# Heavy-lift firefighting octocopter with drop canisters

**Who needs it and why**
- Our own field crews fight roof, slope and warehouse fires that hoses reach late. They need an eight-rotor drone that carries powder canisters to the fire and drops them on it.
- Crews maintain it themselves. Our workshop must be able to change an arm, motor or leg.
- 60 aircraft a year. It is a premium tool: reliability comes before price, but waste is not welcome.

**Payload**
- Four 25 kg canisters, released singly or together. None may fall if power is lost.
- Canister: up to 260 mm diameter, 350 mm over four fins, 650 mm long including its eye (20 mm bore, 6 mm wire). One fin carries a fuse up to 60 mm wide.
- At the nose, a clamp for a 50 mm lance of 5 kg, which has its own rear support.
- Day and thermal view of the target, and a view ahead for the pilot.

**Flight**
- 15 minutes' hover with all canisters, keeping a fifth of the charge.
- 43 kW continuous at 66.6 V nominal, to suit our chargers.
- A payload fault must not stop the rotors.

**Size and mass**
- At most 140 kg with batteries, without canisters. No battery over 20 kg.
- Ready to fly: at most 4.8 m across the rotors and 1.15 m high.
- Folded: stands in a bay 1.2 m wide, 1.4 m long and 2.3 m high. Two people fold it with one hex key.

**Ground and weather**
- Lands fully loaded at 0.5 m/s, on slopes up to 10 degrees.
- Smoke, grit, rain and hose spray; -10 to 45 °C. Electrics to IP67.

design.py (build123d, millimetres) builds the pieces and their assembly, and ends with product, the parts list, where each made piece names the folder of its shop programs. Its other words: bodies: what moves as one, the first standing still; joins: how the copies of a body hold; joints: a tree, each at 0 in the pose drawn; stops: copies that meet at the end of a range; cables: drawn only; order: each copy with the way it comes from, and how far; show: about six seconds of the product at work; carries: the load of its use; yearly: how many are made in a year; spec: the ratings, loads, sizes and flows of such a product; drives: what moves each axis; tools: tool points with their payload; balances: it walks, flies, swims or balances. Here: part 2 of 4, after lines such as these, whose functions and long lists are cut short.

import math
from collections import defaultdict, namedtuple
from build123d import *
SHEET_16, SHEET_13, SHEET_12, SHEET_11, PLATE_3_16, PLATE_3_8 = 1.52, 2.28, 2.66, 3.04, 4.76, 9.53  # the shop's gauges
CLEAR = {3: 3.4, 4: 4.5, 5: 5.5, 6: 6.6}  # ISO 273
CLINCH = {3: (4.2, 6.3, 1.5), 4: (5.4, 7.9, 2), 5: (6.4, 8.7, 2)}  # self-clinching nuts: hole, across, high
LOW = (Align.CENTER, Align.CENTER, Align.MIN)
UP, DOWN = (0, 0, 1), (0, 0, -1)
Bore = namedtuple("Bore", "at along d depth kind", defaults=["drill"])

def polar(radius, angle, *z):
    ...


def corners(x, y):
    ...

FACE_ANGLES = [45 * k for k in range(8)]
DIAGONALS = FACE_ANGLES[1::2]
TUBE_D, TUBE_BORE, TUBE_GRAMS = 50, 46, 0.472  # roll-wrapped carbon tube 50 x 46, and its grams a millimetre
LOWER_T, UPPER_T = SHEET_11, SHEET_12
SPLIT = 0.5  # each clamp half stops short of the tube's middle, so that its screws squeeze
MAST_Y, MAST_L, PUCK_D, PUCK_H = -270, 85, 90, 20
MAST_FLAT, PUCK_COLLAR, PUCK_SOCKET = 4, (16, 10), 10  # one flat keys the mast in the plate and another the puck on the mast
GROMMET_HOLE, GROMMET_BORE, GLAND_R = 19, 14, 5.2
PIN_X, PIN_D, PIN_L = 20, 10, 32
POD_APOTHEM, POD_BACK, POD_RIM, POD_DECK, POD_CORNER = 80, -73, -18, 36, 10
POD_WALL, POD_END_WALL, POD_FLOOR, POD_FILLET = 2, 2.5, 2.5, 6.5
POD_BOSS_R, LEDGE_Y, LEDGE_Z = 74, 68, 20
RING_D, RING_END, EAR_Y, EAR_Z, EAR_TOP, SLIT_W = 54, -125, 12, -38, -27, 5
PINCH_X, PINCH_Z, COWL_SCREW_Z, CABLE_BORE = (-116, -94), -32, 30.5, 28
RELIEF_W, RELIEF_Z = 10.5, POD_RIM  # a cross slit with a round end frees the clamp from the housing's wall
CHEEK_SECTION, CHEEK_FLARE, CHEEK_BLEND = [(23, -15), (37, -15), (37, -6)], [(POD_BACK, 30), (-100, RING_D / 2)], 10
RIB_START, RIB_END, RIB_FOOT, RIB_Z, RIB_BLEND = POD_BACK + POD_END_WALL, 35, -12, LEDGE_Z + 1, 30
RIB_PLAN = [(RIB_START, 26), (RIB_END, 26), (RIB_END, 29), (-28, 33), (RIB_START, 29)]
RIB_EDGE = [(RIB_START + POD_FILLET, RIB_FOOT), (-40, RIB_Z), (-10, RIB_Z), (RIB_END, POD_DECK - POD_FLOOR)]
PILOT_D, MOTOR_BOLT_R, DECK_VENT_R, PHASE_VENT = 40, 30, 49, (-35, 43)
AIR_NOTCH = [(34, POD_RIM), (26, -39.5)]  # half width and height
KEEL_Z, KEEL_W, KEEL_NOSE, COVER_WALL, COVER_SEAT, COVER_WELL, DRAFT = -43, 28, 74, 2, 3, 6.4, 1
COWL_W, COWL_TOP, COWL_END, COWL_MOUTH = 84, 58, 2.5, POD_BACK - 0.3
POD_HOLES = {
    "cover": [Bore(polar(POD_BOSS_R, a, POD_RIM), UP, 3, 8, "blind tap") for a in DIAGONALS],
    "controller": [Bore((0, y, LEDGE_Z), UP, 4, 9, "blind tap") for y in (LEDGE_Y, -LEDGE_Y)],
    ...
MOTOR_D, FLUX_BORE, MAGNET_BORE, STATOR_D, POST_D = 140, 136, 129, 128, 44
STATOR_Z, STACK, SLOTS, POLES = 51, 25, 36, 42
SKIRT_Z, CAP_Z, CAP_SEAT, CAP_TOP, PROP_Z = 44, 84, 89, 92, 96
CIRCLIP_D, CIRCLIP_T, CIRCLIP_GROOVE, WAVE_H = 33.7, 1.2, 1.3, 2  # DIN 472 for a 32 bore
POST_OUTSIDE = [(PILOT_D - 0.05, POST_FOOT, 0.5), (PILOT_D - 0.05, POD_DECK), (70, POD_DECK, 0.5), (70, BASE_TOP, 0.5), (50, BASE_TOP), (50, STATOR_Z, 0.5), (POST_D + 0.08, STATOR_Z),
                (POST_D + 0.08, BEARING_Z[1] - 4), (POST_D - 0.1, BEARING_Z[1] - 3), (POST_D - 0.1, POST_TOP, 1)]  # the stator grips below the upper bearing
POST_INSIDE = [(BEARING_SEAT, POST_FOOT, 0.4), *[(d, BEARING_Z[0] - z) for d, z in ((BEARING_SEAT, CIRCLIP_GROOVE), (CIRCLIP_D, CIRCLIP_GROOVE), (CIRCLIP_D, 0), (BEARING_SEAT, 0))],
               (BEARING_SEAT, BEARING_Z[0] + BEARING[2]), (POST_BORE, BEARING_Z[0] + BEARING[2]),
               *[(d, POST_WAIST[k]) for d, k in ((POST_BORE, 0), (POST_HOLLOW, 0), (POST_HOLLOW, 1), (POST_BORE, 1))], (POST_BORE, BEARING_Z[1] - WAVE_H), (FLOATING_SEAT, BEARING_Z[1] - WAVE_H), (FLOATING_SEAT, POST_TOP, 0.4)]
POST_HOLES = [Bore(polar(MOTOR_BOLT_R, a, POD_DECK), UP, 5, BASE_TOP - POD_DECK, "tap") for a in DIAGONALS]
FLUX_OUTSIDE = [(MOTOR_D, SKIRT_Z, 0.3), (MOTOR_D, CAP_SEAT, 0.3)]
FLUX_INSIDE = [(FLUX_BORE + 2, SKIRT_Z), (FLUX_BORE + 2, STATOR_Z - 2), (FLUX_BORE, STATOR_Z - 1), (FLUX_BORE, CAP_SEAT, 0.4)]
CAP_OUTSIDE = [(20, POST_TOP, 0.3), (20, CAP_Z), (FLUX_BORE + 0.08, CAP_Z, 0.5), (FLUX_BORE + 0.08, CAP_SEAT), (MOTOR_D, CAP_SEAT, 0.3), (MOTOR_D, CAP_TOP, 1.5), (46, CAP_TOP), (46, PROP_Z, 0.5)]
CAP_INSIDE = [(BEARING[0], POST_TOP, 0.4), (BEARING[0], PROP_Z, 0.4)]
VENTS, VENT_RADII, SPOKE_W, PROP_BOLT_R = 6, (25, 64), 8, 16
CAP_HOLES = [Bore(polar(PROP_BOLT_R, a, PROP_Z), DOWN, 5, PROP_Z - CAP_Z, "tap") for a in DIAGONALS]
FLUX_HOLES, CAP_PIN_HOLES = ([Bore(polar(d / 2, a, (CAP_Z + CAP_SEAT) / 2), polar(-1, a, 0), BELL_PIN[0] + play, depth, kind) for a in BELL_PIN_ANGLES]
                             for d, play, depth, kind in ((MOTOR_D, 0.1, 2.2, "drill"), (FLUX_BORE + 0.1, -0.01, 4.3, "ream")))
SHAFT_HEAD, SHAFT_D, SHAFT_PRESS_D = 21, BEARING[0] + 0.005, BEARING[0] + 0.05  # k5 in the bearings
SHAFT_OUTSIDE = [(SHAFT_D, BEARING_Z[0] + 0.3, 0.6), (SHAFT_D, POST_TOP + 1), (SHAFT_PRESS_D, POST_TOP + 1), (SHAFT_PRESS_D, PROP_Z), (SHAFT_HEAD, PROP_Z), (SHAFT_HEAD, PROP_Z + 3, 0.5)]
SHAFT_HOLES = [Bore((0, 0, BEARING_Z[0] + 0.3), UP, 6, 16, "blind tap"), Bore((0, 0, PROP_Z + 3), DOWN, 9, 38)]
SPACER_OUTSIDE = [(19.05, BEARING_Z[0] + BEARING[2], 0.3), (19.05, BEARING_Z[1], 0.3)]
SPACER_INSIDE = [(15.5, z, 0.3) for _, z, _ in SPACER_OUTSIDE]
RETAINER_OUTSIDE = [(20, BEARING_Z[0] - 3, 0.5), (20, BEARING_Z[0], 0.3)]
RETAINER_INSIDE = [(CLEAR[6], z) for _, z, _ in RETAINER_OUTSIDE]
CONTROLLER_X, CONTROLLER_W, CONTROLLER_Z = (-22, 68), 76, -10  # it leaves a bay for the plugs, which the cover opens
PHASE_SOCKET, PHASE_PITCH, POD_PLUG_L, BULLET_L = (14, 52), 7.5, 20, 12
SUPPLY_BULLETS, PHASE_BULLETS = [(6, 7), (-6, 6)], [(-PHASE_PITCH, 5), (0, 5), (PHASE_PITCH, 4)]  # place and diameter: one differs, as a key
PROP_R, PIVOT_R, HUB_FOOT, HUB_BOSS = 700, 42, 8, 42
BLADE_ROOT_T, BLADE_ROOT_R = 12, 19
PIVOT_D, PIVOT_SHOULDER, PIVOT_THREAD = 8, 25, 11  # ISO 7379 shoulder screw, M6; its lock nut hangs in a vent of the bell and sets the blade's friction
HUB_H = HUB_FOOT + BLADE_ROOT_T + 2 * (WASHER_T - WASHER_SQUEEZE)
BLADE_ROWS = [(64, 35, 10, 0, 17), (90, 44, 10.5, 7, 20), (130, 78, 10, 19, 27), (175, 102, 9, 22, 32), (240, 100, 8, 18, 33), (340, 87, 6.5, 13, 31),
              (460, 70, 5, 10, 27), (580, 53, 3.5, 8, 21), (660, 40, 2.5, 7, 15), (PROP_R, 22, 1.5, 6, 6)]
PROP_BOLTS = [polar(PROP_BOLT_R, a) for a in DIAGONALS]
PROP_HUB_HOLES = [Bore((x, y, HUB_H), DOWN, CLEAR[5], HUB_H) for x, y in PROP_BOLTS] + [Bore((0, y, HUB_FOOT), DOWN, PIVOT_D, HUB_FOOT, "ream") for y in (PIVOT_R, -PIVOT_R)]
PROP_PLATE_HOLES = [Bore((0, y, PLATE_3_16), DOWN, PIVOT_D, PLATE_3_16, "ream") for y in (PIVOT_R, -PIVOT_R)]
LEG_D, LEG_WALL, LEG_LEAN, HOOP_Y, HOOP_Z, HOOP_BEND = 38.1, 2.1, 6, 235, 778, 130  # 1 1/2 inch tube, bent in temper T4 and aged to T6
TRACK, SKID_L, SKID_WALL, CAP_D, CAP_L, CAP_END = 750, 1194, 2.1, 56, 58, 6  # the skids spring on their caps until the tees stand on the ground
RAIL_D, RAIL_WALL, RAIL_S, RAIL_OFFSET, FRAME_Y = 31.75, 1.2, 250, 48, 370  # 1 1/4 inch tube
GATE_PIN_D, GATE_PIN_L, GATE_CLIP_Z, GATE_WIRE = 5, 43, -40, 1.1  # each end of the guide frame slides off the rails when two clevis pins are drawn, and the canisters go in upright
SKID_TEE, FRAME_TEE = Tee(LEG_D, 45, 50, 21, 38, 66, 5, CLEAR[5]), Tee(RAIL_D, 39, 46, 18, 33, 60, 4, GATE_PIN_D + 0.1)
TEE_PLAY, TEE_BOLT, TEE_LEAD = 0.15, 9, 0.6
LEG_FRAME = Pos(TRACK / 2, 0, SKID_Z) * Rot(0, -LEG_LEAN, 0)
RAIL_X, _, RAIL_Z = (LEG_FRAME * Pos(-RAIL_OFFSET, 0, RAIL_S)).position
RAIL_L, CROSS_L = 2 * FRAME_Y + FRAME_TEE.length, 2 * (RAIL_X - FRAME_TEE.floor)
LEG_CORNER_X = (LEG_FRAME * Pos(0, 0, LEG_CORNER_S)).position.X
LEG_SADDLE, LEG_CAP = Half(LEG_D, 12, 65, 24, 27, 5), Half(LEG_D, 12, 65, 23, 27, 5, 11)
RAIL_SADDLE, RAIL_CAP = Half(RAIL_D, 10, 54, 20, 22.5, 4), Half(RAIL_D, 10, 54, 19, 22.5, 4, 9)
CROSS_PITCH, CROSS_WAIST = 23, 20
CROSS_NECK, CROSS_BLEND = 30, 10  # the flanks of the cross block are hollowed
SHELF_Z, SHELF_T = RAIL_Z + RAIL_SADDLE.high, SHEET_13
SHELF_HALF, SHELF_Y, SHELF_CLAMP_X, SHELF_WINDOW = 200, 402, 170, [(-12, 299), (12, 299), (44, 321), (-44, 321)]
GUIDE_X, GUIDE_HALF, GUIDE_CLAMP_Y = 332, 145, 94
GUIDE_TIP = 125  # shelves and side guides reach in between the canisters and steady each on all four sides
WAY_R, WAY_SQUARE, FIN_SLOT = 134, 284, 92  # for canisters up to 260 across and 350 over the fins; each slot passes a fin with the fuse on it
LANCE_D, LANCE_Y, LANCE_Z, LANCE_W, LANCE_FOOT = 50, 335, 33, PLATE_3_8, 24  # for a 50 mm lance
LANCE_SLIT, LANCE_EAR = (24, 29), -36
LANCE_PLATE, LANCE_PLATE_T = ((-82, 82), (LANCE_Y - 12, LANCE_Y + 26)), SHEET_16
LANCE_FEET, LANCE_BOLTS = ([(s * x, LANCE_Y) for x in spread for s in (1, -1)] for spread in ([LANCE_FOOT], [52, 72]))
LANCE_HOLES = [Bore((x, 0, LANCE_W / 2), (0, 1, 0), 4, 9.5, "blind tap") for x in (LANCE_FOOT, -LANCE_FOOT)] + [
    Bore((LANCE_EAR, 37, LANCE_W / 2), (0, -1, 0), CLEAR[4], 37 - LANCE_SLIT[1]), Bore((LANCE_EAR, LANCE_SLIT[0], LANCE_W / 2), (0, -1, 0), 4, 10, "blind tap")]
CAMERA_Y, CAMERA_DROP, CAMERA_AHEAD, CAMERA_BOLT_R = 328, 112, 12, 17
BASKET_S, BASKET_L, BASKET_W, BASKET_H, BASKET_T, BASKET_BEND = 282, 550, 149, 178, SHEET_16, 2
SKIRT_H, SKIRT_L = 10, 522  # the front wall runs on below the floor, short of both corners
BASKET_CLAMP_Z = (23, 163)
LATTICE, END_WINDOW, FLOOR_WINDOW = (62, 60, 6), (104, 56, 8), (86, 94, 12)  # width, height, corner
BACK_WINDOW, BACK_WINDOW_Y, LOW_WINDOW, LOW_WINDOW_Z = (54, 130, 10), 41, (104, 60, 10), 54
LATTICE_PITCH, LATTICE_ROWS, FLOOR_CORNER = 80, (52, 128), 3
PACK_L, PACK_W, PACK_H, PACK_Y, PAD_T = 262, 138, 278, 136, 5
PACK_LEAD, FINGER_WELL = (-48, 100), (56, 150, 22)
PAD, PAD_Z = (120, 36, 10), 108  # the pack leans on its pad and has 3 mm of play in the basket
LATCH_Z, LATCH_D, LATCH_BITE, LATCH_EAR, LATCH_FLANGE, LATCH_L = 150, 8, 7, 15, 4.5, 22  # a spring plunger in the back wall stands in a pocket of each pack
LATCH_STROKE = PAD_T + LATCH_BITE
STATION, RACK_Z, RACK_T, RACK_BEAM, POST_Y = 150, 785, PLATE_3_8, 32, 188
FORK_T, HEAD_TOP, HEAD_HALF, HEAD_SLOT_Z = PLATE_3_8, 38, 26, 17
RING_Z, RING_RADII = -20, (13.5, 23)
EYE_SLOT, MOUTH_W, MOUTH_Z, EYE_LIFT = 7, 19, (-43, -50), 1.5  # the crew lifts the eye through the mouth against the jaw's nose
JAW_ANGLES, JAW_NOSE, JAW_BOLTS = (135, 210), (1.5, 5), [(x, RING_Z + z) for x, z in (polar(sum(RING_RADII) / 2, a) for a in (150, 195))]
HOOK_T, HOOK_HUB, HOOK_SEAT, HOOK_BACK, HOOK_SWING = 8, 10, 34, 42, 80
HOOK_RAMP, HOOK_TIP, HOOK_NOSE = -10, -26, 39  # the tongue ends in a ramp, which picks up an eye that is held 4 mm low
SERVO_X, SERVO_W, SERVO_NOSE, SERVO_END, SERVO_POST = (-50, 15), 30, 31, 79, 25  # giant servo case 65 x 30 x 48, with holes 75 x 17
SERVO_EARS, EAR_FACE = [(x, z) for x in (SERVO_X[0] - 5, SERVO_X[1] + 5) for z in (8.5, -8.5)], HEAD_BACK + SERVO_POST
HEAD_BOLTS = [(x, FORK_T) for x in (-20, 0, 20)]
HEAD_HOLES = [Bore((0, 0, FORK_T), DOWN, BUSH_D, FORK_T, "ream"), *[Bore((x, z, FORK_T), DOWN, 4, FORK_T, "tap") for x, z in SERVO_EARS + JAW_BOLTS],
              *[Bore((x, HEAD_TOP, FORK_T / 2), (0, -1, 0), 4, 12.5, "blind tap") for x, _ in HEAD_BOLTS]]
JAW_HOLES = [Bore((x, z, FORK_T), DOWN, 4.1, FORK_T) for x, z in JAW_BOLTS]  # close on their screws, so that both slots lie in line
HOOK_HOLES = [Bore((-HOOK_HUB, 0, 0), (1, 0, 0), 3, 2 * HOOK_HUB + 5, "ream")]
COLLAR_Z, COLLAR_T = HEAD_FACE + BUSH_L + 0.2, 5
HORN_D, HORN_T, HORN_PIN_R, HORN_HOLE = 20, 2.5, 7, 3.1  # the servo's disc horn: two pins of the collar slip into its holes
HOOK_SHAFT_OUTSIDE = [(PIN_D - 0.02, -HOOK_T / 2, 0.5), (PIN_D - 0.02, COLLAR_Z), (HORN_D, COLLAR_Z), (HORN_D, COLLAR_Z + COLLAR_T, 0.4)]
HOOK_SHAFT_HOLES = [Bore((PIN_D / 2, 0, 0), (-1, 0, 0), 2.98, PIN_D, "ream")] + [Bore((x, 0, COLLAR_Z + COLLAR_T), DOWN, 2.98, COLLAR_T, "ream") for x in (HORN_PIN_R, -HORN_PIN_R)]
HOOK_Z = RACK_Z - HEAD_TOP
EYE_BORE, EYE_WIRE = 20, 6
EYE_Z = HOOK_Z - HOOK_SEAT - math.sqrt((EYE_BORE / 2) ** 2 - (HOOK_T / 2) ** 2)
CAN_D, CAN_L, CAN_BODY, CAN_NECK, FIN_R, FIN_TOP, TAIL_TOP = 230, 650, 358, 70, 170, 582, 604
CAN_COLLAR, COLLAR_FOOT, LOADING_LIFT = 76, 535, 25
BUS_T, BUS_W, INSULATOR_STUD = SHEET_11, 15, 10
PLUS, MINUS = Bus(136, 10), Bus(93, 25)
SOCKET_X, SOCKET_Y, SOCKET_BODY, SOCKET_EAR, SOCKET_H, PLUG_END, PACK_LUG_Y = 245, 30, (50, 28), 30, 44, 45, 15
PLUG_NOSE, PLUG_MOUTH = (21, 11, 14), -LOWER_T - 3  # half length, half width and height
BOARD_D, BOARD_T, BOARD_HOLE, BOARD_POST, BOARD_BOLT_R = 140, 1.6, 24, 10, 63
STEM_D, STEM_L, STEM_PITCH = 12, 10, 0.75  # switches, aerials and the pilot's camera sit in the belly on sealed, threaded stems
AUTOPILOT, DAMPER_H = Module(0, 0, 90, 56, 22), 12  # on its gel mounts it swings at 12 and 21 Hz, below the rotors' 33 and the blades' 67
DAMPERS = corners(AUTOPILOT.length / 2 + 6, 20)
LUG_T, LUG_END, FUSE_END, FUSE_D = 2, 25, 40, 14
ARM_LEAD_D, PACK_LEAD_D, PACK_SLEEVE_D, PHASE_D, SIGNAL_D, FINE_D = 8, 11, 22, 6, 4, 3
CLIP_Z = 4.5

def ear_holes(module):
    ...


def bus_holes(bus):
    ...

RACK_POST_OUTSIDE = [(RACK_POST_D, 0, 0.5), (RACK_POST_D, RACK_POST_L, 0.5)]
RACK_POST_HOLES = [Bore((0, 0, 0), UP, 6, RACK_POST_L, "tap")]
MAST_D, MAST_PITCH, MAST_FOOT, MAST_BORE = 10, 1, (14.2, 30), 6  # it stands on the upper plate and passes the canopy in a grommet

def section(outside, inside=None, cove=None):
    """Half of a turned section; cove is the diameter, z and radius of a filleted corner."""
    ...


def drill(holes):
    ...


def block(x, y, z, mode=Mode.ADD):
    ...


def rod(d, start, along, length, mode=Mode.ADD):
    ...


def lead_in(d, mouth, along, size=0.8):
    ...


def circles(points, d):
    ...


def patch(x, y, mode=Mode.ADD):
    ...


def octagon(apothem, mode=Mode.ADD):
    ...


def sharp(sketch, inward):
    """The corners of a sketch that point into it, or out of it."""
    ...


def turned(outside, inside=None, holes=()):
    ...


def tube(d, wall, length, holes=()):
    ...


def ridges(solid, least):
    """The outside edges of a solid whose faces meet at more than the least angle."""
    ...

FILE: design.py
# ---------------------------------------------------------------- pod
def pod_outline(inset=0, back=POD_BACK):
    with BuildSketch() as outline:
        octagon(POD_APOTHEM - inset)
        patch((-2 * POD_APOTHEM, back), (-POD_APOTHEM, POD_APOTHEM), Mode.SUBTRACT)
        fillet([v for v in outline.vertices() if inset or v.X > back + 1], POD_CORNER - inset)
    return outline.sketch


def pod_clamp():
    """The tube clamp before it is bored and slit; its cheeks flare into the housing's wall."""
    with BuildPart() as clamp:
        with BuildSketch(Plane.YZ.offset(RING_END)) as end:
            Polygon((0, EAR_Z), (EAR_Y, EAR_Z), *CHEEK_SECTION, (8, POD_DECK), (0, POD_DECK), align=None)
            fillet(sharp(end.sketch_local, True), CHEEK_BLEND)
            mirror(about=Plane.YZ)
        extrude(amount=POD_BACK - RING_END)
        with BuildSketch() as plan:
            Polygon((0, 0), (POD_BACK, POD_APOTHEM), *CHEEK_FLARE, (RING_END, RING_D / 2), (RING_END, 0), align=None)
            fillet(sharp(plan.sketch_local, True), CHEEK_BLEND)
            mirror(about=Plane.XZ)
        extrude(amount=RING_D, both=True, mode=Mode.INTERSECT)
    return clamp.part


def pod_ribs(room):
    """Deep at the end wall, thick beside the motor's screws, and clear of the controller."""
    with BuildSketch() as bays:
        add(room)
        for s in (1, -1):
            Polygon(*[(x, s * y) for x, y in RIB_PLAN][::s], align=None, mode=Mode.SUBTRACT)
        fillet(sharp(bays.sketch_local, False), POD_FILLET)
    with BuildPart() as ribs:
        with BuildSketch(Plane.XZ) as side:
            Polygon((RIB_START, RIB_FOOT), *RIB_EDGE, (RIB_START, POD_DECK - POD_FLOOR), align=None)
            fillet(sharp(side.sketch_local, True), RIB_BLEND)
        extrude(amount=max(y for _, y in RIB_PLAN) + POD_FILLET, both=True)
        extrude(bays.sketch, amount=POD_DECK, both=True, mode=Mode.SUBTRACT)
    return ribs.part


def make_pod_housing():
    with BuildSketch() as room:
        add(pod_outline(POD_WALL, POD_BACK + POD_END_WALL))
        circles([h.at[:2] for h in POD_HOLES["cover"]], 10)
        fillet(sharp(room.sketch_local, False), POD_FILLET)
    with BuildSketch() as well:
        add(room.sketch)
        for s in (1, -1):
            with Locations((0, s * POD_APOTHEM)):
                RectangleRounded(24, 2 * (POD_APOTHEM - LEDGE_Y + 6), 6, mode=Mode.SUBTRACT)
        fillet(sharp(well.sketch_local, False), POD_FILLET)
    with BuildPart() as housing:
        with BuildSketch(Plane.XY.offset(POD_RIM)):
            add(pod_outline())
        extrude(amount=POD_DECK - POD_RIM)
        extrude(Pos(0, 0, POD_RIM) * room.sketch, amount=LEDGE_Z - POD_RIM, mode=Mode.SUBTRACT)
        extrude(Pos(0, 0, LEDGE_Z) * well.sketch, amount=POD_DECK - POD_FLOOR - LEDGE_Z, mode=Mode.SUBTRACT)
        add(pod_ribs(room.sketch))
        add(pod_clamp())
        for s in (1, -1):
            block((RING_END, POD_BACK), (s * EAR_Y, s * RING_D), (EAR_Z, EAR_TOP), Mode.SUBTRACT)
        block((RING_END, POD_BACK), (-SLIT_W / 2, SLIT_W / 2), (EAR_Z, -TUBE_D / 2 + 1), Mode.SUBTRACT)
        block((POD_BACK - RELIEF_W, POD_BACK), (-RING_D, RING_D), (EAR_Z, RELIEF_Z), Mode.SUBTRACT)
        rod(RELIEF_W, (POD_BACK - RELIEF_W / 2, -RING_D, RELIEF_Z), (0, 1, 0), 2 * RING_D, Mode.SUBTRACT)
        rod(TUBE_D, (RING_END, 0, 0), (1, 0, 0), POD_BACK - RING_END, Mode.SUBTRACT)
        lead_in(TUBE_D, (RING_END, 0, 0), (1, 0, 0))
        rod(CABLE_BORE, (POD_BACK, 0, 0), (1, 0, 0), POD_END_WALL, Mode.SUBTRACT)
        rod(PILOT_D, (0, 0, POD_DECK), DOWN, POD_FLOOR, Mode.SUBTRACT)
        lead_in(PILOT_D, (0, 0, POD_DECK), DOWN, 0.5)
        for holes in POD_HOLES.values():
            drill(holes)
    return housing.part


def cover_form(wall):
    """The cover's faceted outside."""
    side = POD_APOTHEM * math.tan(math.radians(22.5))
    with BuildPart() as form:
        extrude(Pos(0, 0, POD_RIM) * pod_outline(wall, POD_BACK + wall), amount=POD_RIM - KEEL_Z - wall, dir=DOWN, taper=DRAFT)
        with BuildSketch(Plane.YZ):
            eave, keel = (POD_APOTHEM + 1, POD_RIM - COVER_SEAT + 1.1 * wall), (KEEL_W - wall / 4, KEEL_Z + wall)
            Polygon((-keel[0], keel[1]), keel, eave, (eave[0], 0), (-eave[0], 0), (-eave[0], eave[1]), align=None)
        extrude(amount=2 * POD_APOTHEM, both=True, mode=Mode.INTERSECT)
        with BuildSketch(Plane.XZ):
            Polygon((-POD_APOTHEM, KEEL_Z - 1), (KEEL_NOSE - 1.4 * wall - 1, KEEL_Z - 1), (KEEL_NOSE - 1.4 * wall + side, KEEL_Z + side), (-POD_APOTHEM, KEEL_Z + side), align=None)
        extrude(amount=2 * POD_APOTHEM, both=True, mode=Mode.INTERSECT)
        fillet([e for e in ridges(form.part, 15) if e.center().Z < POD_RIM - 0.1], 3 - wall)
        for hole in POD_HOLES["cover"]:  # a well for each screw's head, and round it a boss
            with Locations(Plane((*hole.at[:2], POD_RIM - COVER_SEAT * (not wall)), z_dir=DOWN)):
                radius, slope = COVER_WELL / 2 + 1.25 * wall, math.tan(math.radians(DRAFT))
                Cone(radius, radius - KEEL_Z * slope, -KEEL_Z, align=LOW, mode=Mode.SUBTRACT)
    return form.part


def make_pod_cover():
    with BuildPart() as cover:
        add(cover_form(0))
        add(cover_form(COVER_WALL), mode=Mode.SUBTRACT)
        for hole in POD_HOLES["cover"]:
            rod(CLEAR[3], hole.at, DOWN, COVER_SEAT, Mode.SUBTRACT)
        with BuildSketch(Plane.YZ.offset(POD_BACK)):
            Polygon(*AIR_NOTCH[::-1], *[(-y, z) for y, z in AIR_NOTCH], align=None)
        extrude(amount=COVER_WALL + 0.6, mode=Mode.SUBTRACT)
    return cover.part


def cowl_form(wall):
    """The cowl over the tube clamp."""
    half, low, high = COWL_W / 2 - wall, KEEL_Z + wall, COWL_TOP - wall
    with BuildPart() as form:
        with BuildSketch(Plane.YZ.offset(COWL_MOUTH)) as profile:
            Polygon((wall / 2 - KEEL_W, low), (KEEL_W - wall / 2, low), (half, low + 14 - wall / 2), (half, high), (-half, high), (-half, low + 14 - wall / 2), align=None)
            fillet(profile.vertices(), 14 - wall)
        extrude(amount=COWL_MOUTH - RING_END + COWL_END * (not wall), dir=(-1, 0, 0), taper=DRAFT)
        fillet(form.faces().sort_by(Axis.X)[0].edges(), 3 - wall)
    return form.part


def make_pod_cowl():
    with BuildPart() as cowl:
        add(cowl_form(0))
        add(cowl_form(COVER_WALL), mode=Mode.SUBTRACT)
        rod(TUBE_D + 0.6, (RING_END, 0, 0), (-1, 0, 0), COWL_END, Mode.SUBTRACT)
        rod(CLEAR[4], (RING_END, 0, COWL_SCREW_Z), (-1, 0, 0), COWL_END, Mode.SUBTRACT)
    return cowl.part


# ---------------------------------------------------------------- motor and propeller
def make_stator_post():
    return turned(POST_OUTSIDE, POST_INSIDE, POST_HOLES)


def make_flux_ring():
    return turned(FLUX_OUTSIDE, FLUX_INSIDE, FLUX_HOLES)


def make_bell_cap():
    with BuildPart() as cap:
        revolve(section(CAP_OUTSIDE, CAP_INSIDE), Axis.Z)
        with BuildSketch(Plane.XY.offset(CAP_Z)) as vents:
            Circle(VENT_RADII[1])
            Circle(VENT_RADII[0], mode=Mode.SUBTRACT)
            with PolarLocations(VENT_RADII[1] / 2, VENTS):
                Rectangle(VENT_RADII[1] + 2, SPOKE_W, mode=Mode.SUBTRACT)
            fillet(vents.vertices(), 5.5)
        extrude(amount=CAP_TOP - CAP_Z, mode=Mode.SUBTRACT)
        drill(CAP_HOLES + CAP_PIN_HOLES)
    return cap.part


def make_motor_shaft():
    return turned(SHAFT_OUTSIDE, holes=SHAFT_HOLES)


def make_bearing_spacer():
    return turned(SPACER_OUTSIDE, SPACER_INSIDE)


def make_shaft_retainer():
    return turned(RETAINER_OUTSIDE, RETAINER_INSIDE)


def make_stator():
    with BuildPart() as stator:
        revolve(section([(52, STATOR_Z), (52, STATOR_Z + 10), (78, STATOR_Z + 10), (78, STATOR_Z + 1), (90, STATOR_Z + 1), (90, STATOR_Z + 1 + STACK), (78, STATOR_Z + 1 + STACK),
                         (78, STATOR_Z + 15), (52, STATOR_Z + 15), (52, STATOR_Z + 1 + STACK)], [(POST_D, STATOR_Z), (POST_D, STATOR_Z + 1 + STACK)]), Axis.Z)
        with Locations((0, 0, STATOR_Z + 1 + STACK / 2)):
            with PolarLocations(52.5, SLOTS):
                Box(17, 7, STACK + 8)  # coils
            with PolarLocations(STATOR_D / 2 - 1.7, SLOTS):
                Box(3, 9, STACK)  # tooth shoes
    return stator.part


def make_magnet_ring():
    with BuildPart() as magnets:
        with BuildSketch(Plane.XY.offset(STATOR_Z)):
            Circle(FLUX_BORE / 2 - 0.05)
            Circle(MAGNET_BORE / 2, mode=Mode.SUBTRACT)
            with PolarLocations(MAGNET_BORE / 2, POLES):
                Rectangle(4, 1.5, mode=Mode.SUBTRACT)
        extrude(amount=STACK + 2)
    return magnets.part


def make_speed_controller():
    with BuildPart() as controller:
        block(CONTROLLER_X, (-CONTROLLER_W / 2, CONTROLLER_W / 2), (CONTROLLER_Z, LEDGE_Z))
        fillet(controller.edges().filter_by(Axis.Z), 4)
        block((-12, 12), (-LEDGE_Y - 6, LEDGE_Y + 6), (LEDGE_Z - 3, LEDGE_Z))
        for y in range(-30, 31, 10):
            block(CONTROLLER_X, (y - 1, y + 1), (CONTROLLER_Z - 8, CONTROLLER_Z))
        for hole in POD_HOLES["controller"]:
            rod(CLEAR[4], hole.at, DOWN, 3, Mode.SUBTRACT)
        block((PHASE_SOCKET[0], PHASE_SOCKET[0] + POD_PLUG_L), (0, PHASE_SOCKET[1] + 11.5), (-6, 6))
        for (x, y), bullets in (((CONTROLLER_X[0], 0), SUPPLY_BULLETS), (PHASE_SOCKET, PHASE_BULLETS)):
            for aside, d in bullets:
                rod(d, (x, y + aside, 0), (1, 0, 0), BULLET_L + 1, Mode.SUBTRACT)
    return controller.part


def make_pod_plug(bullets, width, high):
    with BuildPart() as plug:
        block((-POD_PLUG_L, 0), (-width / 2, width / 2), (-high / 2, high / 2))
        fillet(plug.edges().filter_by(Axis.X), 3)
        for aside, d in bullets:
            rod(d + 0.04, (0, aside, 0), (1, 0, 0), BULLET_L)
    return plug.part


def make_circlip():
    with BuildPart() as clip:
        with BuildSketch():
            Circle(CIRCLIP_D / 2)
            circles([(0, 0)], CIRCLIP_D - 6.4)
            with Locations(*[polar(CIRCLIP_D / 2 - 3.8, a) for a in (30, -30)]):
                Circle(2.7)
                Circle(1.25, mode=Mode.SUBTRACT)
            Polygon((0, 0), polar(CIRCLIP_D, -20), polar(CIRCLIP_D, 20), align=None, mode=Mode.SUBTRACT)
        extrude(amount=CIRCLIP_T)
    return clip.part


def make_wave_spring():
    """Three waves, drawn 0.2 higher than their room."""
    strip = 0.4
    with BuildPart() as wave:
        for a in range(0, 121, 15):
            with BuildSketch(Plane.XZ.rotated((0, 0, a))):
                with Locations((14.4, strip / 2 + (WAVE_H + 0.2 - strip) * math.sin(math.radians(1.5 * a)) ** 2)):
                    Rectangle(2.8, strip)
        loft()
    with BuildPart() as spring:
        with PolarLocations(0, 3):
            add(wave.part)
    return spring.part

def propeller_outline():
    with BuildSketch() as outline:
        SlotCenterToCenter(2 * PIVOT_R, 2 * BLADE_ROOT_R, rotation=90)
        Circle(HUB_BOSS / 2 + 4)
        fillet(sharp(outline.sketch_local, True), 20)
    return outline.sketch


def make_propeller_hub():
    with BuildPart() as hub:
        extrude(propeller_outline(), amount=HUB_FOOT)
        Cylinder(HUB_BOSS / 2, HUB_H, align=LOW)
        Cylinder(SHAFT_HEAD / 2 + 0.05, HUB_H, align=LOW, mode=Mode.SUBTRACT)
        lead_in(SHAFT_HEAD + 0.1, (0, 0, 0), UP, 0.5)
        drill(PROP_HUB_HOLES)
    return hub.part


def make_propeller_plate():
    with BuildPart() as plate:
        with BuildSketch():
            add(propeller_outline())
            circles(PROP_BOLTS, CLEAR[5])
        extrude(amount=PLATE_3_16)
        drill(PROP_PLATE_HOLES)
    return plate.part


def blade(hand):
    """A folding blade along x from its pivot; hand 1 pulls toward +z and hand -1 toward -z, both turning anticlockwise."""
    with BuildPart() as piece:
        for radius, chord, thick, angle, ahead in BLADE_ROWS:
            camber = min(0.03, (radius - BLADE_ROWS[0][0]) / 3000) * chord
            stations = [(1, 0.06), (0.75, 0.55), (0.5, 0.9), (0.28, 1), (0.1, 0.76), (0.025, 0.4)]
            top, under = ([(ahead - chord * u, hand * (4 * camber * u * (1 - u) + s * t * thick / 2)) for u, t in stations] for s in (1, -1))
            with BuildSketch(Plane.YZ.offset(radius - PIVOT_R).rotated((hand * angle, 0, 0))):
                with BuildLine():
                    Spline(*top, (ahead, 0), *under[::-1])
                    Line(under[0], top[0])
                make_face()
        loft()
        with BuildSketch():
            with Locations((3, 0)):
                SlotOverall(2 * BLADE_ROOT_R + 6, 2 * BLADE_ROOT_R)
            patch((0, 26), (-BLADE_ROOT_R, BLADE_ROOT_R))
        extrude(amount=BLADE_ROOT_T / 2, both=True)
        Cylinder(PIVOT_D / 2 + 0.05, 2 * BLADE_ROOT_T, mode=Mode.SUBTRACT)
    return piece.part


def make_upper_blade():
    return blade(1)


def make_lower_blade():
    return blade(-1)


# ---------------------------------------------------------------- landing gear
def tee_holes(tee):
    return [Bore((tee.width / 2, 0, z), (-1, 0, 0), d, tee.width) for z, d in ((0, tee.hole), (tee.floor + TEE_BOLT, CLEAR[tee.screw]))]


def tube_tee(tee):
    """One tube runs through along y; the other stands in the socket along z."""
    with BuildPart() as piece:
        with BuildSketch(Plane.XZ):
            Circle(tee.width / 2)
            patch((-tee.width / 2, tee.width / 2), (0, tee.shoulder))
        extrude(amount=tee.length / 2, both=True)
        rod(tee.width - 1, (0, 0, tee.shoulder), UP, tee.top - tee.shoulder)
        rod(tee.tube + TEE_PLAY, (0, -tee.length / 2, 0), (0, 1, 0), tee.length, Mode.SUBTRACT)
        rod(tee.tube + TEE_PLAY, (0, 0, tee.floor), UP, tee.top, Mode.SUBTRACT)
        for mouth, along in (((0, 0, tee.top), DOWN), ((0, tee.length / 2, 0), (0, -1, 0)), ((0, -tee.length / 2, 0), (0, 1, 0))):
            lead_in(tee.tube + TEE_PLAY, mouth, along, TEE_LEAD)
        drill(tee_holes(tee))
    return piece.part


def make_skid_tee():
    return tube_tee(SKID_TEE)


def make_frame_tee():
    return tube_tee(FRAME_TEE)


def cross_holes(d, hole, z):
    return [Bore((d / 2, 0, s * z), (-1, 0, 0), hole, d) for s in (1, -1)]


SKID_HOLES = cross_holes(LEG_D, SKID_TEE.hole, HOOP_Y)
RAIL_HOLES = cross_holes(RAIL_D, FRAME_TEE.hole, FRAME_Y)
CROSS_TUBE_HOLES = cross_holes(RAIL_D, CLEAR[FRAME_TEE.screw], CROSS_L / 2 - TEE_BOLT)


def make_gate_pin():
    return turned([(GATE_PIN_D - 0.05, -GATE_PIN_L, 0.8), (GATE_PIN_D - 0.05, 0), (8, 0), (8, 2, 0.5)], holes=[Bore((GATE_PIN_D / 2, 0, GATE_CLIP_Z), (-1, 0, 0), GATE_WIRE + 0.1, GATE_PIN_D)])


def make_gate_clip():
    """Its straight leg lies along x in the pin's hole, and the other springs over the shank."""
    with BuildPart() as clip:
        with BuildLine(Plane.XY.offset(GATE_CLIP_Z)) as wire:
            FilletPolyline((9, 0), (-18, 0), (-18, 7), (-12, 7), (-4.5, 2.2), (0, 3.1), (3.5, 2.2), (9, 5), radius=2.5)
        with BuildSketch(Plane(wire.line @ 0, z_dir=wire.line % 0)):
            Circle(GATE_WIRE / 2)
        sweep(path=wire.line)
    return clip.part


def make_skid():
    return tube(LEG_D, SKID_WALL, SKID_L, SKID_HOLES)


def make_rail():
    return tube(RAIL_D, RAIL_WALL, RAIL_L, RAIL_HOLES)


def make_cross_tube():
    return tube(RAIL_D, RAIL_WALL, CROSS_L, CROSS_TUBE_HOLES)


def make_leg_hoop():
    foot = (LEG_FRAME * Pos(0, 0, SKID_TEE.floor)).position
    with BuildPart() as hoop:
        with BuildLine(Plane.XZ) as path:
            FilletPolyline((foot.X, foot.Z), (LEG_CORNER_X, HOOP_Z), (-LEG_CORNER_X, HOOP_Z), (-foot.X, foot.Z), radius=HOOP_BEND)
        with BuildSketch(Plane(LEG_FRAME).offset(SKID_TEE.floor)):
            Circle(LEG_D / 2)
            Circle(LEG_D / 2 - LEG_WALL, mode=Mode.SUBTRACT)
        sweep(path=path.line)
        with Locations(*[Rot(0, 0, a) * LEG_FRAME * Pos(0, 0, SKID_TEE.floor + TEE_BOLT) * Rot(0, 90, 0) for a in (0, 180)]):
            Cylinder(CLEAR[SKID_TEE.screw] / 2, LEG_D + 2, mode=Mode.SUBTRACT)
    return hoop.part


def make_skid_cap():
    with BuildPart() as cap:
        with BuildSketch(Plane.XZ) as half:
            Polygon((0, 0), (LEG_D / 2 - 0.3, 0), (LEG_D / 2 - 0.2, CAP_END - CAP_L), (LEG_D / 2 + 2.5, CAP_END - CAP_L), (CAP_D / 2, 0), (CAP_D / 2 - 1, CAP_END), (0, CAP_END), align=None)
            fillet(half.vertices().group_by(Axis.Y)[-1].sort_by(Axis.X)[-1], 4)
        revolve(axis=Axis.Z)
    return cap.part


CROSS_BLOCK_HOLES = [Bore((-SPLIT, y, z), (-1, 0, 0), 5, 11, "blind tap") for y, z in corners(LEG_CAP.pitch, CROSS_PITCH)] + [
    Bore((SPLIT - RAIL_OFFSET, 0, z), (1, 0, 0), 4, 11, "blind tap") for z in (RAIL_CAP.pitch, -RAIL_CAP.pitch)]


def make_cross_block():
    """Sits on a leg along z and carries a rail along y."""
    high = CROSS_PITCH + LEG_CAP.width / 2
    with BuildPart() as piece:
        with BuildSketch() as plan:
            wide, far = LEG_CAP.span / 2, SPLIT - RAIL_OFFSET
            flank = [(-SPLIT, wide), (-18, wide), (-CROSS_NECK, CROSS_WAIST / 2), (far, CROSS_WAIST / 2)]
            Polygon(*flank, *[(x, -y) for x, y in flank[::-1]], align=None)
            fillet(sharp(plan.sketch_local, True), CROSS_BLEND)
            Circle(LEG_D / 2, mode=Mode.SUBTRACT)
        extrude(amount=high, both=True)
        with BuildSketch(Plane.XZ):
            with Locations((-RAIL_OFFSET, 0)):
                Circle(RAIL_D / 2)
            RectangleRounded(48, 2 * CROSS_PITCH - LEG_CAP.width, 10)
        extrude(amount=LEG_CAP.span, both=True, mode=Mode.SUBTRACT)
        drill(CROSS_BLOCK_HOLES)
    return piece.part


def drop_ways():
    """What the four canisters, their fins and their fuses sweep as they fall, with room round it."""
    with BuildSketch() as way:
        Circle(WAY_R)
        for a in (45, -45):
            Rectangle(2 * WAY_SQUARE, FIN_SLOT, rotation=a)
        RectangleRounded(WAY_SQUARE, WAY_SQUARE, 20, mode=Mode.INTERSECT)
    with BuildSketch() as ways:
        with Locations(*corners(STATION, STATION)):
            add(way.sketch)
    return ways.sketch


SHELF_CLAMP_BOLTS = [(x, FRAME_Y + s * RAIL_SADDLE.pitch) for x in (SHELF_CLAMP_X, -SHELF_CLAMP_X) for s in (1, -1)]
GUIDE_CLAMP_BOLTS = [(RAIL_X + s * RAIL_SADDLE.pitch, y) for y in (GUIDE_CLAMP_Y, -GUIDE_CLAMP_Y) for s in (1, -1)]
CAMERA_BOLTS = [(x, CAMERA_Y + y) for x, y in (polar(CAMERA_BOLT_R, a) for a in (0, 90, 180))]


def make_shelf():
    with BuildPart() as shelf:
        with BuildSketch() as outline:
            patch((-SHELF_HALF, SHELF_HALF), (GUIDE_TIP, SHELF_Y))
            add(drop_ways(), mode=Mode.SUBTRACT)
            fillet(sharp(outline.sketch_local, False), 3)
            circles(SHELF_CLAMP_BOLTS + LANCE_FEET + LANCE_BOLTS, CLEAR[4])
            circles(CAMERA_BOLTS, CLEAR[3])
            with BuildSketch(mode=Mode.PRIVATE) as window:
                Polygon(*SHELF_WINDOW, align=None)
                fillet(window.vertices(), 3)
            add(window.sketch, mode=Mode.SUBTRACT)
        extrude(amount=SHELF_T)
    return shelf.part


def make_side_guide():
    with BuildPart() as guide:
        with BuildSketch() as outline:
            patch((GUIDE_TIP, GUIDE_X), (-GUIDE_HALF, GUIDE_HALF))
            add(drop_ways(), mode=Mode.SUBTRACT)
            fillet(sharp(outline.sketch_local, False), 3)
            circles(GUIDE_CLAMP_BOLTS, CLEAR[4])
        extrude(amount=SHELF_T)
    return guide.part


def make_lance_plate():
    with BuildPart() as plate:
        with BuildSketch() as outline:
            patch(*LANCE_PLATE)
            fillet(outline.vertices(), 3)
            circles(LANCE_FEET + LANCE_BOLTS, CLEAR[4])
        extrude(amount=LANCE_PLATE_T)
    return plate.part


def make_lance_ring():
    with BuildPart() as ring:
        with BuildSketch() as profile:
            with Locations((0, LANCE_Z)):
                Circle(LANCE_D / 2 + 5)
            patch((LANCE_EAR - 6, LANCE_FOOT + 8), (0, 15))
            patch((LANCE_EAR - 6, 0), (0, 37))
            fillet(sharp(profile.sketch_local, True), 1.7)
            circles([(0, LANCE_Z)], LANCE_D)
            patch((LANCE_EAR - 6, 0), LANCE_SLIT, Mode.SUBTRACT)
        extrude(amount=LANCE_W)
        drill(LANCE_HOLES)
    return ring.part


# ---------------------------------------------------------------- baskets: x runs out from the back wall, z up from under the floor
BASKET_NUTS = [(y + s * LEG_SADDLE.pitch, z) for y in (HOOP_Y, -HOOP_Y) for s in (1, -1) for z in BASKET_CLAMP_Z]
LATCHES = [(y, LATCH_Z) for y in (PACK_Y, -PACK_Y)]
LATCH_NUTS = [(y, z + s * LATCH_EAR) for y, z in LATCHES for s in (1, -1)]
BASKET_INNER = BASKET_L / 2 - BASKET_T
LATTICE_PLACES = [(y + k * LATTICE_PITCH, z) for y in (PACK_Y, -PACK_Y) for k in (-1, 0, 1) for z in LATTICE_ROWS]
BACK_HOLES = [(BASKET_NUTS, CLINCH[5][0]), (LATCH_NUTS, CLINCH[4][0]), (LATCHES, LATCH_D + 0.5)]
BACK_WINDOWS = [(size, [(y, z), (-y, z)]) for size, y, z in ((BACK_WINDOW, BACK_WINDOW_Y, BASKET_H / 2), (LOW_WINDOW, PACK_Y, LOW_WINDOW_Z))]
FLOOR_WINDOWS = [(BASKET_W / 2, y + k * 62) for y in (PACK_Y, -PACK_Y) for k in (1, -1)]


def make_basket_front():
    with BuildPart() as front:
        for inset, mode in ((0, Mode.ADD), (BASKET_T, Mode.SUBTRACT)):
            with BuildSketch() as plan:
                patch((0, BASKET_W - inset), (inset - BASKET_L / 2, BASKET_L / 2 - inset))
                fillet(plan.vertices().group_by(Axis.X)[-1], BASKET_BEND + BASKET_T - inset)
            extrude(amount=BASKET_H, mode=mode)
        block((BASKET_W - BASKET_T, BASKET_W), (-SKIRT_L / 2, SKIRT_L / 2), (-SKIRT_H, 0))
        with BuildSketch(Plane.YZ.offset(BASKET_W)):
            with Locations(*LATTICE_PLACES):
                RectangleRounded(*LATTICE)
        extrude(amount=-BASKET_T, mode=Mode.SUBTRACT)
        with BuildSketch(Plane.XZ):
            with Locations(*[(BASKET_W / 2, z) for z in LATTICE_ROWS]):
                RectangleRounded(*END_WINDOW)
        extrude(amount=BASKET_L, both=True, mode=Mode.SUBTRACT)
    return front.part


def make_basket_back():
    with BuildPart() as back:
        for inset, mode in ((0, Mode.ADD), (BASKET_T, Mode.SUBTRACT)):
            with BuildSketch(Plane.XZ) as side:
                patch((inset, BASKET_W - BASKET_T), (inset, BASKET_H))
                fillet(side.vertices().group_by(Axis.X)[0].sort_by(Axis.Y)[0], BASKET_BEND + BASKET_T - inset)
            extrude(amount=BASKET_INNER, both=True, mode=mode)
        chamfer(back.edges().filter_by(Axis.Z).group_by(Axis.X)[-1], FLOOR_CORNER)
        with BuildSketch():
            with Locations(*FLOOR_WINDOWS):
                RectangleRounded(*FLOOR_WINDOW)
        extrude(amount=BASKET_T, mode=Mode.SUBTRACT)
        with BuildSketch(Plane.YZ):
            for size, places in BACK_WINDOWS:
                with Locations(*places):
                    RectangleRounded(*size)
        extrude(amount=BASKET_T, mode=Mode.SUBTRACT)
        drill([Bore((0, y, z), (1, 0, 0), d, BASKET_T) for places, d in BACK_HOLES for y, z in places])
    return back.part


def make_basket_divider():
    with BuildPart() as divider:
        with BuildSketch() as outline:
            patch((BASKET_T, BASKET_W - BASKET_T), (BASKET_T, BASKET_H))
            chamfer(outline.vertices().group_by(Axis.Y)[0], 4)
            with Locations(*[(BASKET_W / 2, z) for z in LATTICE_ROWS]):
                RectangleRounded(*END_WINDOW, mode=Mode.SUBTRACT)
        extrude(amount=BASKET_T)
    return divider.part


def make_pack_pad():
    with BuildPart() as pad:
        with BuildSketch():
            RectangleRounded(*PAD)
        extrude(amount=PAD_T)
    return pad.part


def make_latch_body():
    """The plunger's flange lies on z = 0, the outside of the basket's back wall."""
    with BuildPart() as body:
        with BuildSketch():
            SlotCenterToCenter(2 * LATCH_EAR, 14)
            circles([(LATCH_EAR, 0), (-LATCH_EAR, 0)], CLEAR[4])
        extrude(amount=LATCH_FLANGE)
        Cylinder(8, LATCH_L, align=LOW)
        Cylinder(LATCH_D / 2 + 0.02, LATCH_L, align=LOW, mode=Mode.SUBTRACT)
    return body.part


def make_latch_pin():
    return turned([(LATCH_D - 0.04, -BASKET_T - LATCH_STROKE, 0.8), (LATCH_D - 0.04, LATCH_L), (14, LATCH_L), (14, LATCH_L + 7), (21, LATCH_L + 10), (21, LATCH_L + 14, 1.5)])


def make_pack():
    with BuildPart() as pack:
        Box(PACK_W, PACK_L, PACK_H, align=LOW)
        fillet(pack.edges(), 4)
        with BuildSketch(Plane.XY.offset(PACK_H - 32)):
            Rectangle(PACK_W + 2, PACK_L + 2)
            RectangleRounded(PACK_W - 2, PACK_L - 2, 3, mode=Mode.SUBTRACT)
        extrude(amount=1.5, mode=Mode.SUBTRACT)  # seam of the lid
        with BuildSketch(Plane.XY.offset(PACK_H)):
            RectangleRounded(70, 224, 10)
        extrude(amount=-6, mode=Mode.SUBTRACT)
        with BuildSketch(Plane.XY.offset(PACK_H)):
            RectangleRounded(*FINGER_WELL[:2], 10)
        extrude(amount=-FINGER_WELL[2], mode=Mode.SUBTRACT)
        for s in (1, -1):
            rod(PACK_SLEEVE_D + 3, (PACK_LEAD[0], s * PACK_LEAD[1], PACK_H), UP, 4)
        with Locations((-PACK_W / 2, 0, LATCH_Z - BASKET_T)):
            Box(2 * (LATCH_BITE + 1), 20, LATCH_D + 1, mode=Mode.SUBTRACT)
    return pack.part


def make_pack_handle():
    with BuildPart() as handle:
        with BuildSketch(Plane.XY.offset(PACK_H - 6)):
            RectangleRounded(69, 223, 10)
            RectangleRounded(*FINGER_WELL[:2], 10, mode=Mode.SUBTRACT)
        extrude(amount=7)
        with BuildSketch(Plane.YZ):
            with BuildLine():
                outer = ThreePointArc((-100, PACK_H), (0, PACK_H + 12), (100, PACK_H))
                inner = ThreePointArc((-76, PACK_H), (0, PACK_H + 8), (76, PACK_H))
                Line(outer @ 0, inner @ 0)
                Line(outer @ 1, inner @ 1)
            make_face()
        extrude(amount=20, both=True)
    return handle.part


# ---------------------------------------------------------------- release rack and canisters
HEAD_PLACES = [Pos(x, y, HOOK_Z) * Rot(0, 0, 180 * (y > 0)) for x, y in corners(STATION, STATION)]
RACK_BOLTS = [tuple((place * Pos(x, y)).position)[:2] for place in HEAD_PLACES for x, y in HEAD_BOLTS]


def make_rack():
    beam_y = STATION - HEAD_BOLTS[0][1]
    with BuildPart() as rack:
        with BuildSketch() as frame:
            with Locations((STATION, 0), (-STATION, 0)):
                Rectangle(RACK_BEAM, 2 * POST_Y + 22)
            with Locations((0, beam_y), (0, -beam_y)):
                Rectangle(2 * (STATION + HEAD_HALF + 2), 20)
            fillet(frame.vertices(), 5)
            with Locations((0, beam_y), (0, -beam_y)):
                SlotOverall(2 * (STATION - RACK_BEAM), 10, mode=Mode.SUBTRACT)
            circles(corners(STATION, POST_Y), CLEAR[6])
            circles(RACK_BOLTS, CLEAR[4])
        extrude(amount=RACK_T)
    return rack.part


def make_rack_post():
    return turned(RACK_POST_OUTSIDE, holes=RACK_POST_HOLES)


def fork_ring():
    """The outside of a cheek, with a horn on each side of its mouth."""
    with BuildSketch() as ring:
        with Locations((0, RING_Z)):
            Circle(RING_RADII[1])
        patch((-MOUTH_W / 2 - 3, MOUTH_W / 2 + 3), (MOUTH_Z[1], RING_Z))
    return ring.sketch


def fork_opening():
    """The ring's hole, and under it the eye's slot with its flared mouth."""
    side = [(EYE_SLOT / 2, RING_Z), (EYE_SLOT / 2, MOUTH_Z[0]), (MOUTH_W / 2, MOUTH_Z[1])]
    with BuildSketch() as opening:
        with Locations((0, RING_Z)):
            Circle(RING_RADII[0])
        Circle(HOOK_HUB, mode=Mode.SUBTRACT)
        Polygon(*side[::-1], *[(-x, z) for x, z in side], align=None)
    return opening.sketch


def make_release_head():
    with BuildPart() as head:
        with BuildSketch() as outline:
            patch((SERVO_X[0] - 11, HEAD_HALF), (-SERVO_W / 2, SERVO_W / 2))
            patch((-HEAD_HALF, HEAD_HALF), (0, HEAD_TOP))
            fillet(outline.vertices(), 2)
            add(fork_ring())
            add(fork_opening(), mode=Mode.SUBTRACT)
            fillet(sharp(outline.sketch_local, False) + sharp(outline.sketch_local, True), 1)
            with Locations((0, HEAD_SLOT_Z)):
                SlotOverall(2 * HEAD_HALF - 14, 8, mode=Mode.SUBTRACT)
            with Locations((SERVO_X[0] + 13, 0)):
                SlotOverall(26, SERVO_W - 20, mode=Mode.SUBTRACT)
        extrude(amount=FORK_T)
        drill(HEAD_HOLES)
    return head.part


def make_release_jaw():
    """It spaces head and cheek, and its nose is the stop for the eye."""
    stop = EYE_Z - HOOK_Z + EYE_BORE / 2 + EYE_WIRE + EYE_LIFT
    with BuildPart() as jaw:
        with BuildSketch():
            with Locations((0, RING_Z)):
                Circle(RING_RADII[1])
                Circle(RING_RADII[0], mode=Mode.SUBTRACT)
                Polygon((0, 0), *[polar(HOOK_BACK, a) for a in JAW_ANGLES], align=None, mode=Mode.INTERSECT)
            patch((-RING_RADII[0] - 1, JAW_NOSE[0]), (stop, stop + JAW_NOSE[1]))
        extrude(amount=FORK_T)
        drill(JAW_HOLES)
    return jaw.part


def make_release_cheek():
    with BuildPart() as cheek:
        with BuildSketch() as outline:
            add(fork_ring())
            add(fork_opening(), mode=Mode.SUBTRACT)
            fillet(sharp(outline.sketch_local, False) + sharp(outline.sketch_local, True), 1)
        extrude(amount=FORK_T)
        drill(JAW_HOLES)
    return cheek.part


def make_hook():
    """The tongue is an arc about the shaft, so that the load cannot turn it."""
    with BuildPart() as hook:
        with BuildSketch(Plane.XZ) as profile:
            with Locations((0, RING_Z)):
                Circle(RING_RADII[1])
            patch((-HOOK_BACK, 0), (-HOOK_BACK, RING_Z))
            Circle(HOOK_BACK, mode=Mode.INTERSECT)
            Polygon((0, HOOK_HUB), (0, 0), polar(2 * HOOK_BACK, HOOK_TIP - 90), (HOOK_BACK, -2 * HOOK_BACK), (HOOK_BACK, HOOK_HUB), align=None, mode=Mode.INTERSECT)
            Circle(HOOK_HUB)
            with BuildSketch(mode=Mode.PRIVATE) as throat:
                patch((-HOOK_BACK, RING_RADII[0]), (-HOOK_BACK, 1.5 - HOOK_HUB))
                Circle(HOOK_SEAT, mode=Mode.INTERSECT)
                fillet(throat.vertices().group_by(Axis.X)[-1], 7)
            add(throat.sketch, mode=Mode.SUBTRACT)
            Polygon((0, RING_Z), polar(HOOK_SEAT, HOOK_TIP - 100), polar(HOOK_NOSE, HOOK_TIP - 90), polar(HOOK_SEAT, HOOK_RAMP - 90), align=None, mode=Mode.SUBTRACT)
            fillet(sharp(profile.sketch_local, True), 3.3)
            Circle(PIN_D / 2, mode=Mode.SUBTRACT)
        extrude(amount=HOOK_T / 2, both=True)
        drill(HOOK_HOLES)
    return hook.part


def make_hook_shaft():
    return turned(HOOK_SHAFT_OUTSIDE, holes=HOOK_SHAFT_HOLES)


def make_servo():
    with BuildPart() as servo:
        block(SERVO_X, (SERVO_NOSE, SERVO_END), (-SERVO_W / 2, SERVO_W / 2))
        fillet(servo.edges().filter_by(Axis.Y), 3)
        block((SERVO_X[0] - 10, SERVO_X[1] + 10), (EAR_FACE, EAR_FACE + 2.5), (-SERVO_W / 2 + 1, SERVO_W / 2 - 1))
        for x, z in SERVO_EARS:
            rod(CLEAR[4], (x, EAR_FACE, z), (0, 1, 0), 2.5, Mode.SUBTRACT)
        rod(6.05, (0, SERVO_NOSE, 0), (0, 1, 0), 8, Mode.SUBTRACT)
    return servo.part


def make_servo_horn():
    face = COLLAR_Z + COLLAR_T + 0.3
    with BuildPart() as horn:
        rod(HORN_D, (0, face, 0), (0, 1, 0), HORN_T)
        rod(9, (0, face, 0), (0, 1, 0), SERVO_NOSE - face - 0.5)
        rod(5.98, (0, face, 0), (0, 1, 0), SERVO_NOSE + 7.9 - face)
        for x, z in (polar(HORN_PIN_R, a) for a in FACE_ANGLES[::2]):
            rod(HORN_HOLE, (x, face, z), (0, 1, 0), HORN_T, Mode.SUBTRACT)
    return horn.part


def make_canister():
    with BuildPart() as vessel:
        Cylinder(CAN_D / 2, CAN_BODY, align=LOW)
        fillet(vessel.edges().sort_by(Axis.Z)[0], 50)
    return vessel.part


def make_canister_tail():
    with BuildPart() as tail:
        with BuildSketch(Plane.XZ):
            with BuildLine():
                dome = EllipticalCenterArc((0, CAN_BODY + 12), CAN_D / 2, 80, start_angle=0, arc_size=math.degrees(math.acos(CAN_NECK / CAN_D)))
                Polyline(dome @ 1, (CAN_NECK / 2, COLLAR_FOOT), (CAN_COLLAR / 2, COLLAR_FOOT + 3), (CAN_COLLAR / 2, TAIL_TOP - 6), (CAN_COLLAR / 2 - 6, TAIL_TOP),
                         (0, TAIL_TOP), (0, CAN_BODY), (CAN_D / 2, CAN_BODY), dome @ 0)
            make_face()
        revolve(axis=Axis.Z)
        for plane in (Plane.XZ, Plane.YZ):
            with BuildSketch(plane):
                root = (dome @ 1).Y + 4
                Polygon((CAN_NECK / 2 - 2, root), (FIN_R, FIN_TOP - 26), (FIN_R, FIN_TOP), (-FIN_R, FIN_TOP), (-FIN_R, FIN_TOP - 26), (2 - CAN_NECK / 2, root), align=None)
            extrude(amount=3, both=True)
        block((116, 148), (-24, 24), (FIN_TOP, FIN_TOP + 4))
    return tail.part


def make_canister_fuse():
    with BuildPart() as fuse:
        block((122, 142), (-29, 29), (FIN_TOP + 12, FIN_TOP + 28))
        rod(28, (132, 0, FIN_TOP + 4), UP, 28)
    return fuse.part


def make_canister_eye():
    with BuildPart() as eye:
        with Locations(Pos(0, 0, CAN_L - EYE_BORE / 2 - EYE_WIRE) * Rot(0, 90, 0)):
            Torus((EYE_BORE + EYE_WIRE) / 2, EYE_WIRE / 2)
        rod(EYE_WIRE - 1, (0, 0, TAIL_TOP), UP, CAN_L - TAIL_TOP - EYE_BORE - 1.5 * EYE_WIRE)
        rod(16, (0, 0, TAIL_TOP), UP, 6)
    return eye.part


# ---------------------------------------------------------------- electrics
def busbar(bus):
    with BuildPart() as ring:
        with BuildSketch():
            Circle(bus.radius + BUS_W / 2)
            Circle(bus.radius - BUS_W / 2, mode=Mode.SUBTRACT)
        extrude(amount=BUS_T)
        drill(bus_holes(bus))
    return ring.part


def make_plus_busbar():
    return busbar(PLUS)


def make_minus_busbar():
    return busbar(MINUS)


def make_hub_board():
    with BuildPart() as board:
        with BuildSketch():
            Circle(BOARD_D / 2)
            circles([(0, 0)], BOARD_HOLE)
            circles([polar(BOARD_BOLT_R, a) for a in DIAGONALS], 3.2)
        extrude(amount=BOARD_T)
    return board.part


def make_lug(d, end=LUG_END):
    with BuildPart() as lug:
        half = max(d / 2 + 1, 4.5)
        block((-6, 10), (-half, half), (0, LUG_T))
        rod(d, (9, 0, d / 2 + 0.2), (1, 0, 0), end - 9)
        rod(5.3, (0, 0, 0), UP, LUG_T, Mode.SUBTRACT)
    return lug.part


def make_spacer(length, across, stud):
    """Hexagon spacer with an M4 stud below and an M4 thread above."""
    with BuildPart() as spacer:
        with BuildSketch():
            RegularPolygon(across / 2, 6, major_radius=False)
        extrude(amount=length)
        rod(4, (0, 0, 0), DOWN, stud)
        rod(4, (0, 0, length), DOWN, 7, Mode.SUBTRACT)
    return spacer.part


def make_cable_clip():
    with BuildPart() as clip:
        block((-10, 10), (-4, 4), (0, 1.5))
        block((-3, 3), (-4, 4), (0, 8))
        rod(4.2, (-3, 0, CLIP_Z), (1, 0, 0), 6, Mode.SUBTRACT)
    return clip.part


def make_grommet(wall, bore=GROMMET_BORE, holes=()):
    """Snap-in grommet: the flange lies on z = 0 and the bead goes through the wall."""
    hole = GROMMET_HOLE
    return turned([(hole + 5, -2, 0.8), (hole + 5, 0), (hole, 0), (hole, wall), (hole + 1.4, wall), (hole - 1, wall + 2.5)], [(bore, -2), (bore, wall + 2.5)], holes)


def make_belly_grommet():
    return make_grommet(LOWER_T, SIGNAL_D, [Bore(polar(GLAND_R, a, -2), UP, FINE_D, LOWER_T + 4.5) for a in DIAGONALS])


def make_pack_socket():
    long, wide, high = PLUG_NOSE
    with BuildPart() as socket:
        with BuildSketch(Plane.XY.offset(PLUG_MOUTH)):
            RectangleRounded(*SOCKET_BODY, 2)
        extrude(amount=SOCKET_H - PLUG_MOUTH)
        block((-SOCKET_EAR - 4, SOCKET_EAR + 4), (-SOCKET_BODY[1] / 2 - 2, SOCKET_BODY[1] / 2 + 2), (0, 3))
        for s in (1, -1):
            rod(CLEAR[3], (s * SOCKET_EAR, 0, 0), UP, 3, Mode.SUBTRACT)
        block((-long, long), (-wide, wide), (PLUG_MOUTH, high + 1), Mode.SUBTRACT)
        block((-6.2, 6.2), (-wide - 0.8, wide + 0.8), (3, 9), Mode.SUBTRACT)  # catches of the latch
    return socket.part


def make_pack_plug():
    """Its two barbed arms spring from the foot of the grip; a pinch on their pads lets them go."""
    long, wide, high = PLUG_NOSE
    root = 9 - PLUG_END
    with BuildPart() as plug:
        with BuildSketch(Plane.XY.offset(PLUG_MOUTH)):
            RectangleRounded(*SOCKET_BODY, 5)
        extrude(amount=3 - PLUG_END)
        block((-long, long), (-wide, wide), (PLUG_MOUTH, high))
        for s in (1, -1):
            block((-7, 7), (s * (wide - 3.5), s * SOCKET_BODY[1]), (root, high), Mode.SUBTRACT)
            with BuildSketch(Plane.YZ):
                arm = [(wide - 1.6, root), (wide, root), (wide, -22), (wide + 4, -19), (wide + 4, -10), (wide, -8), (wide, 3), (wide + 0.6, 3), (wide, 8), (wide - 1.6, 8)]
                Polygon(*[(s * y, z) for y, z in arm][::s], align=None)
            extrude(amount=6, both=True)
    return plug.part


def make_module(module, fan=False):
    with BuildPart() as case:
        Box(module.length, module.width, module.high, align=LOW)
        fillet(case.edges().filter_by(Axis.Z), 4)
        chamfer(case.faces().sort_by(Axis.Z)[-1].edges(), 1.5)
        Box(module.length + 18, 12, 3, align=LOW)
        for x, _ in ear_holes(module):
            rod(CLEAR[3], (x - module.x, 0, 0), UP, 3, Mode.SUBTRACT)
        if fan:
            rod(40, (0, 0, module.high), DOWN, 6, Mode.SUBTRACT)
            rod(16, (0, 0, module.high), DOWN, 6)
            with Locations((0, 0, module.high - 3)):
                with PolarLocations(14, 7):
                    Box(13, 1, 6)
    return case.part


def make_flight_controller():
    with BuildPart() as case:
        Box(AUTOPILOT.length, AUTOPILOT.width, AUTOPILOT.high, align=LOW)
        chamfer(case.faces().sort_by(Axis.Z)[-1].edges(), 2)
        Box(AUTOPILOT.length + 22, AUTOPILOT.width - 4, 2, align=LOW)
        for x, y in DAMPERS:
            rod(CLEAR[3], (x, y, 0), UP, 2, Mode.SUBTRACT)
    return case.part


def make_damper():
    with BuildPart() as damper:
        Cylinder(4, DAMPER_H, align=LOW)
        rod(3, (0, 0, 0), DOWN, 5)
        rod(3, (0, 0, DAMPER_H), DOWN, 5, Mode.SUBTRACT)
    return damper.part

def make_antenna():
    across, collar = PUCK_COLLAR
    with BuildPart() as puck:
        Cylinder(PUCK_D / 2, PUCK_H, align=LOW)
        fillet(puck.edges().filter_by(GeomType.CIRCLE), 9)
        rod(across, (0, 0, 0), DOWN, collar)
        with BuildSketch(Plane.XY.offset(-collar)):
            Circle(MAST_D / 2 + 0.05)
            patch((MAST_FLAT + 0.05, MAST_D), (-MAST_D, MAST_D), Mode.SUBTRACT)
        extrude(amount=collar + PUCK_SOCKET, mode=Mode.SUBTRACT)
        rod(7.1, (0, 0, PUCK_SOCKET), UP, 6.5, Mode.SUBTRACT)  # socket for the plug in the mast's end
        rod(3, (0, 0, -collar / 2), (1, 0, 0), across / 2, Mode.SUBTRACT)
    return puck.part


def make_mast_plug():
    return turned([(MAST_BORE + 0.08, -8, 0.5), (MAST_BORE + 0.08, 0), (7, 0), (7, 6, 0.5)])


def make_aerial():
    """It hangs from z = 0, the belly's outer face."""
    return turned([(8, -118, 2), (11, -12), (18, -9), (18, 0), (STEM_D, 0), (STEM_D, STEM_L, 0.5)])
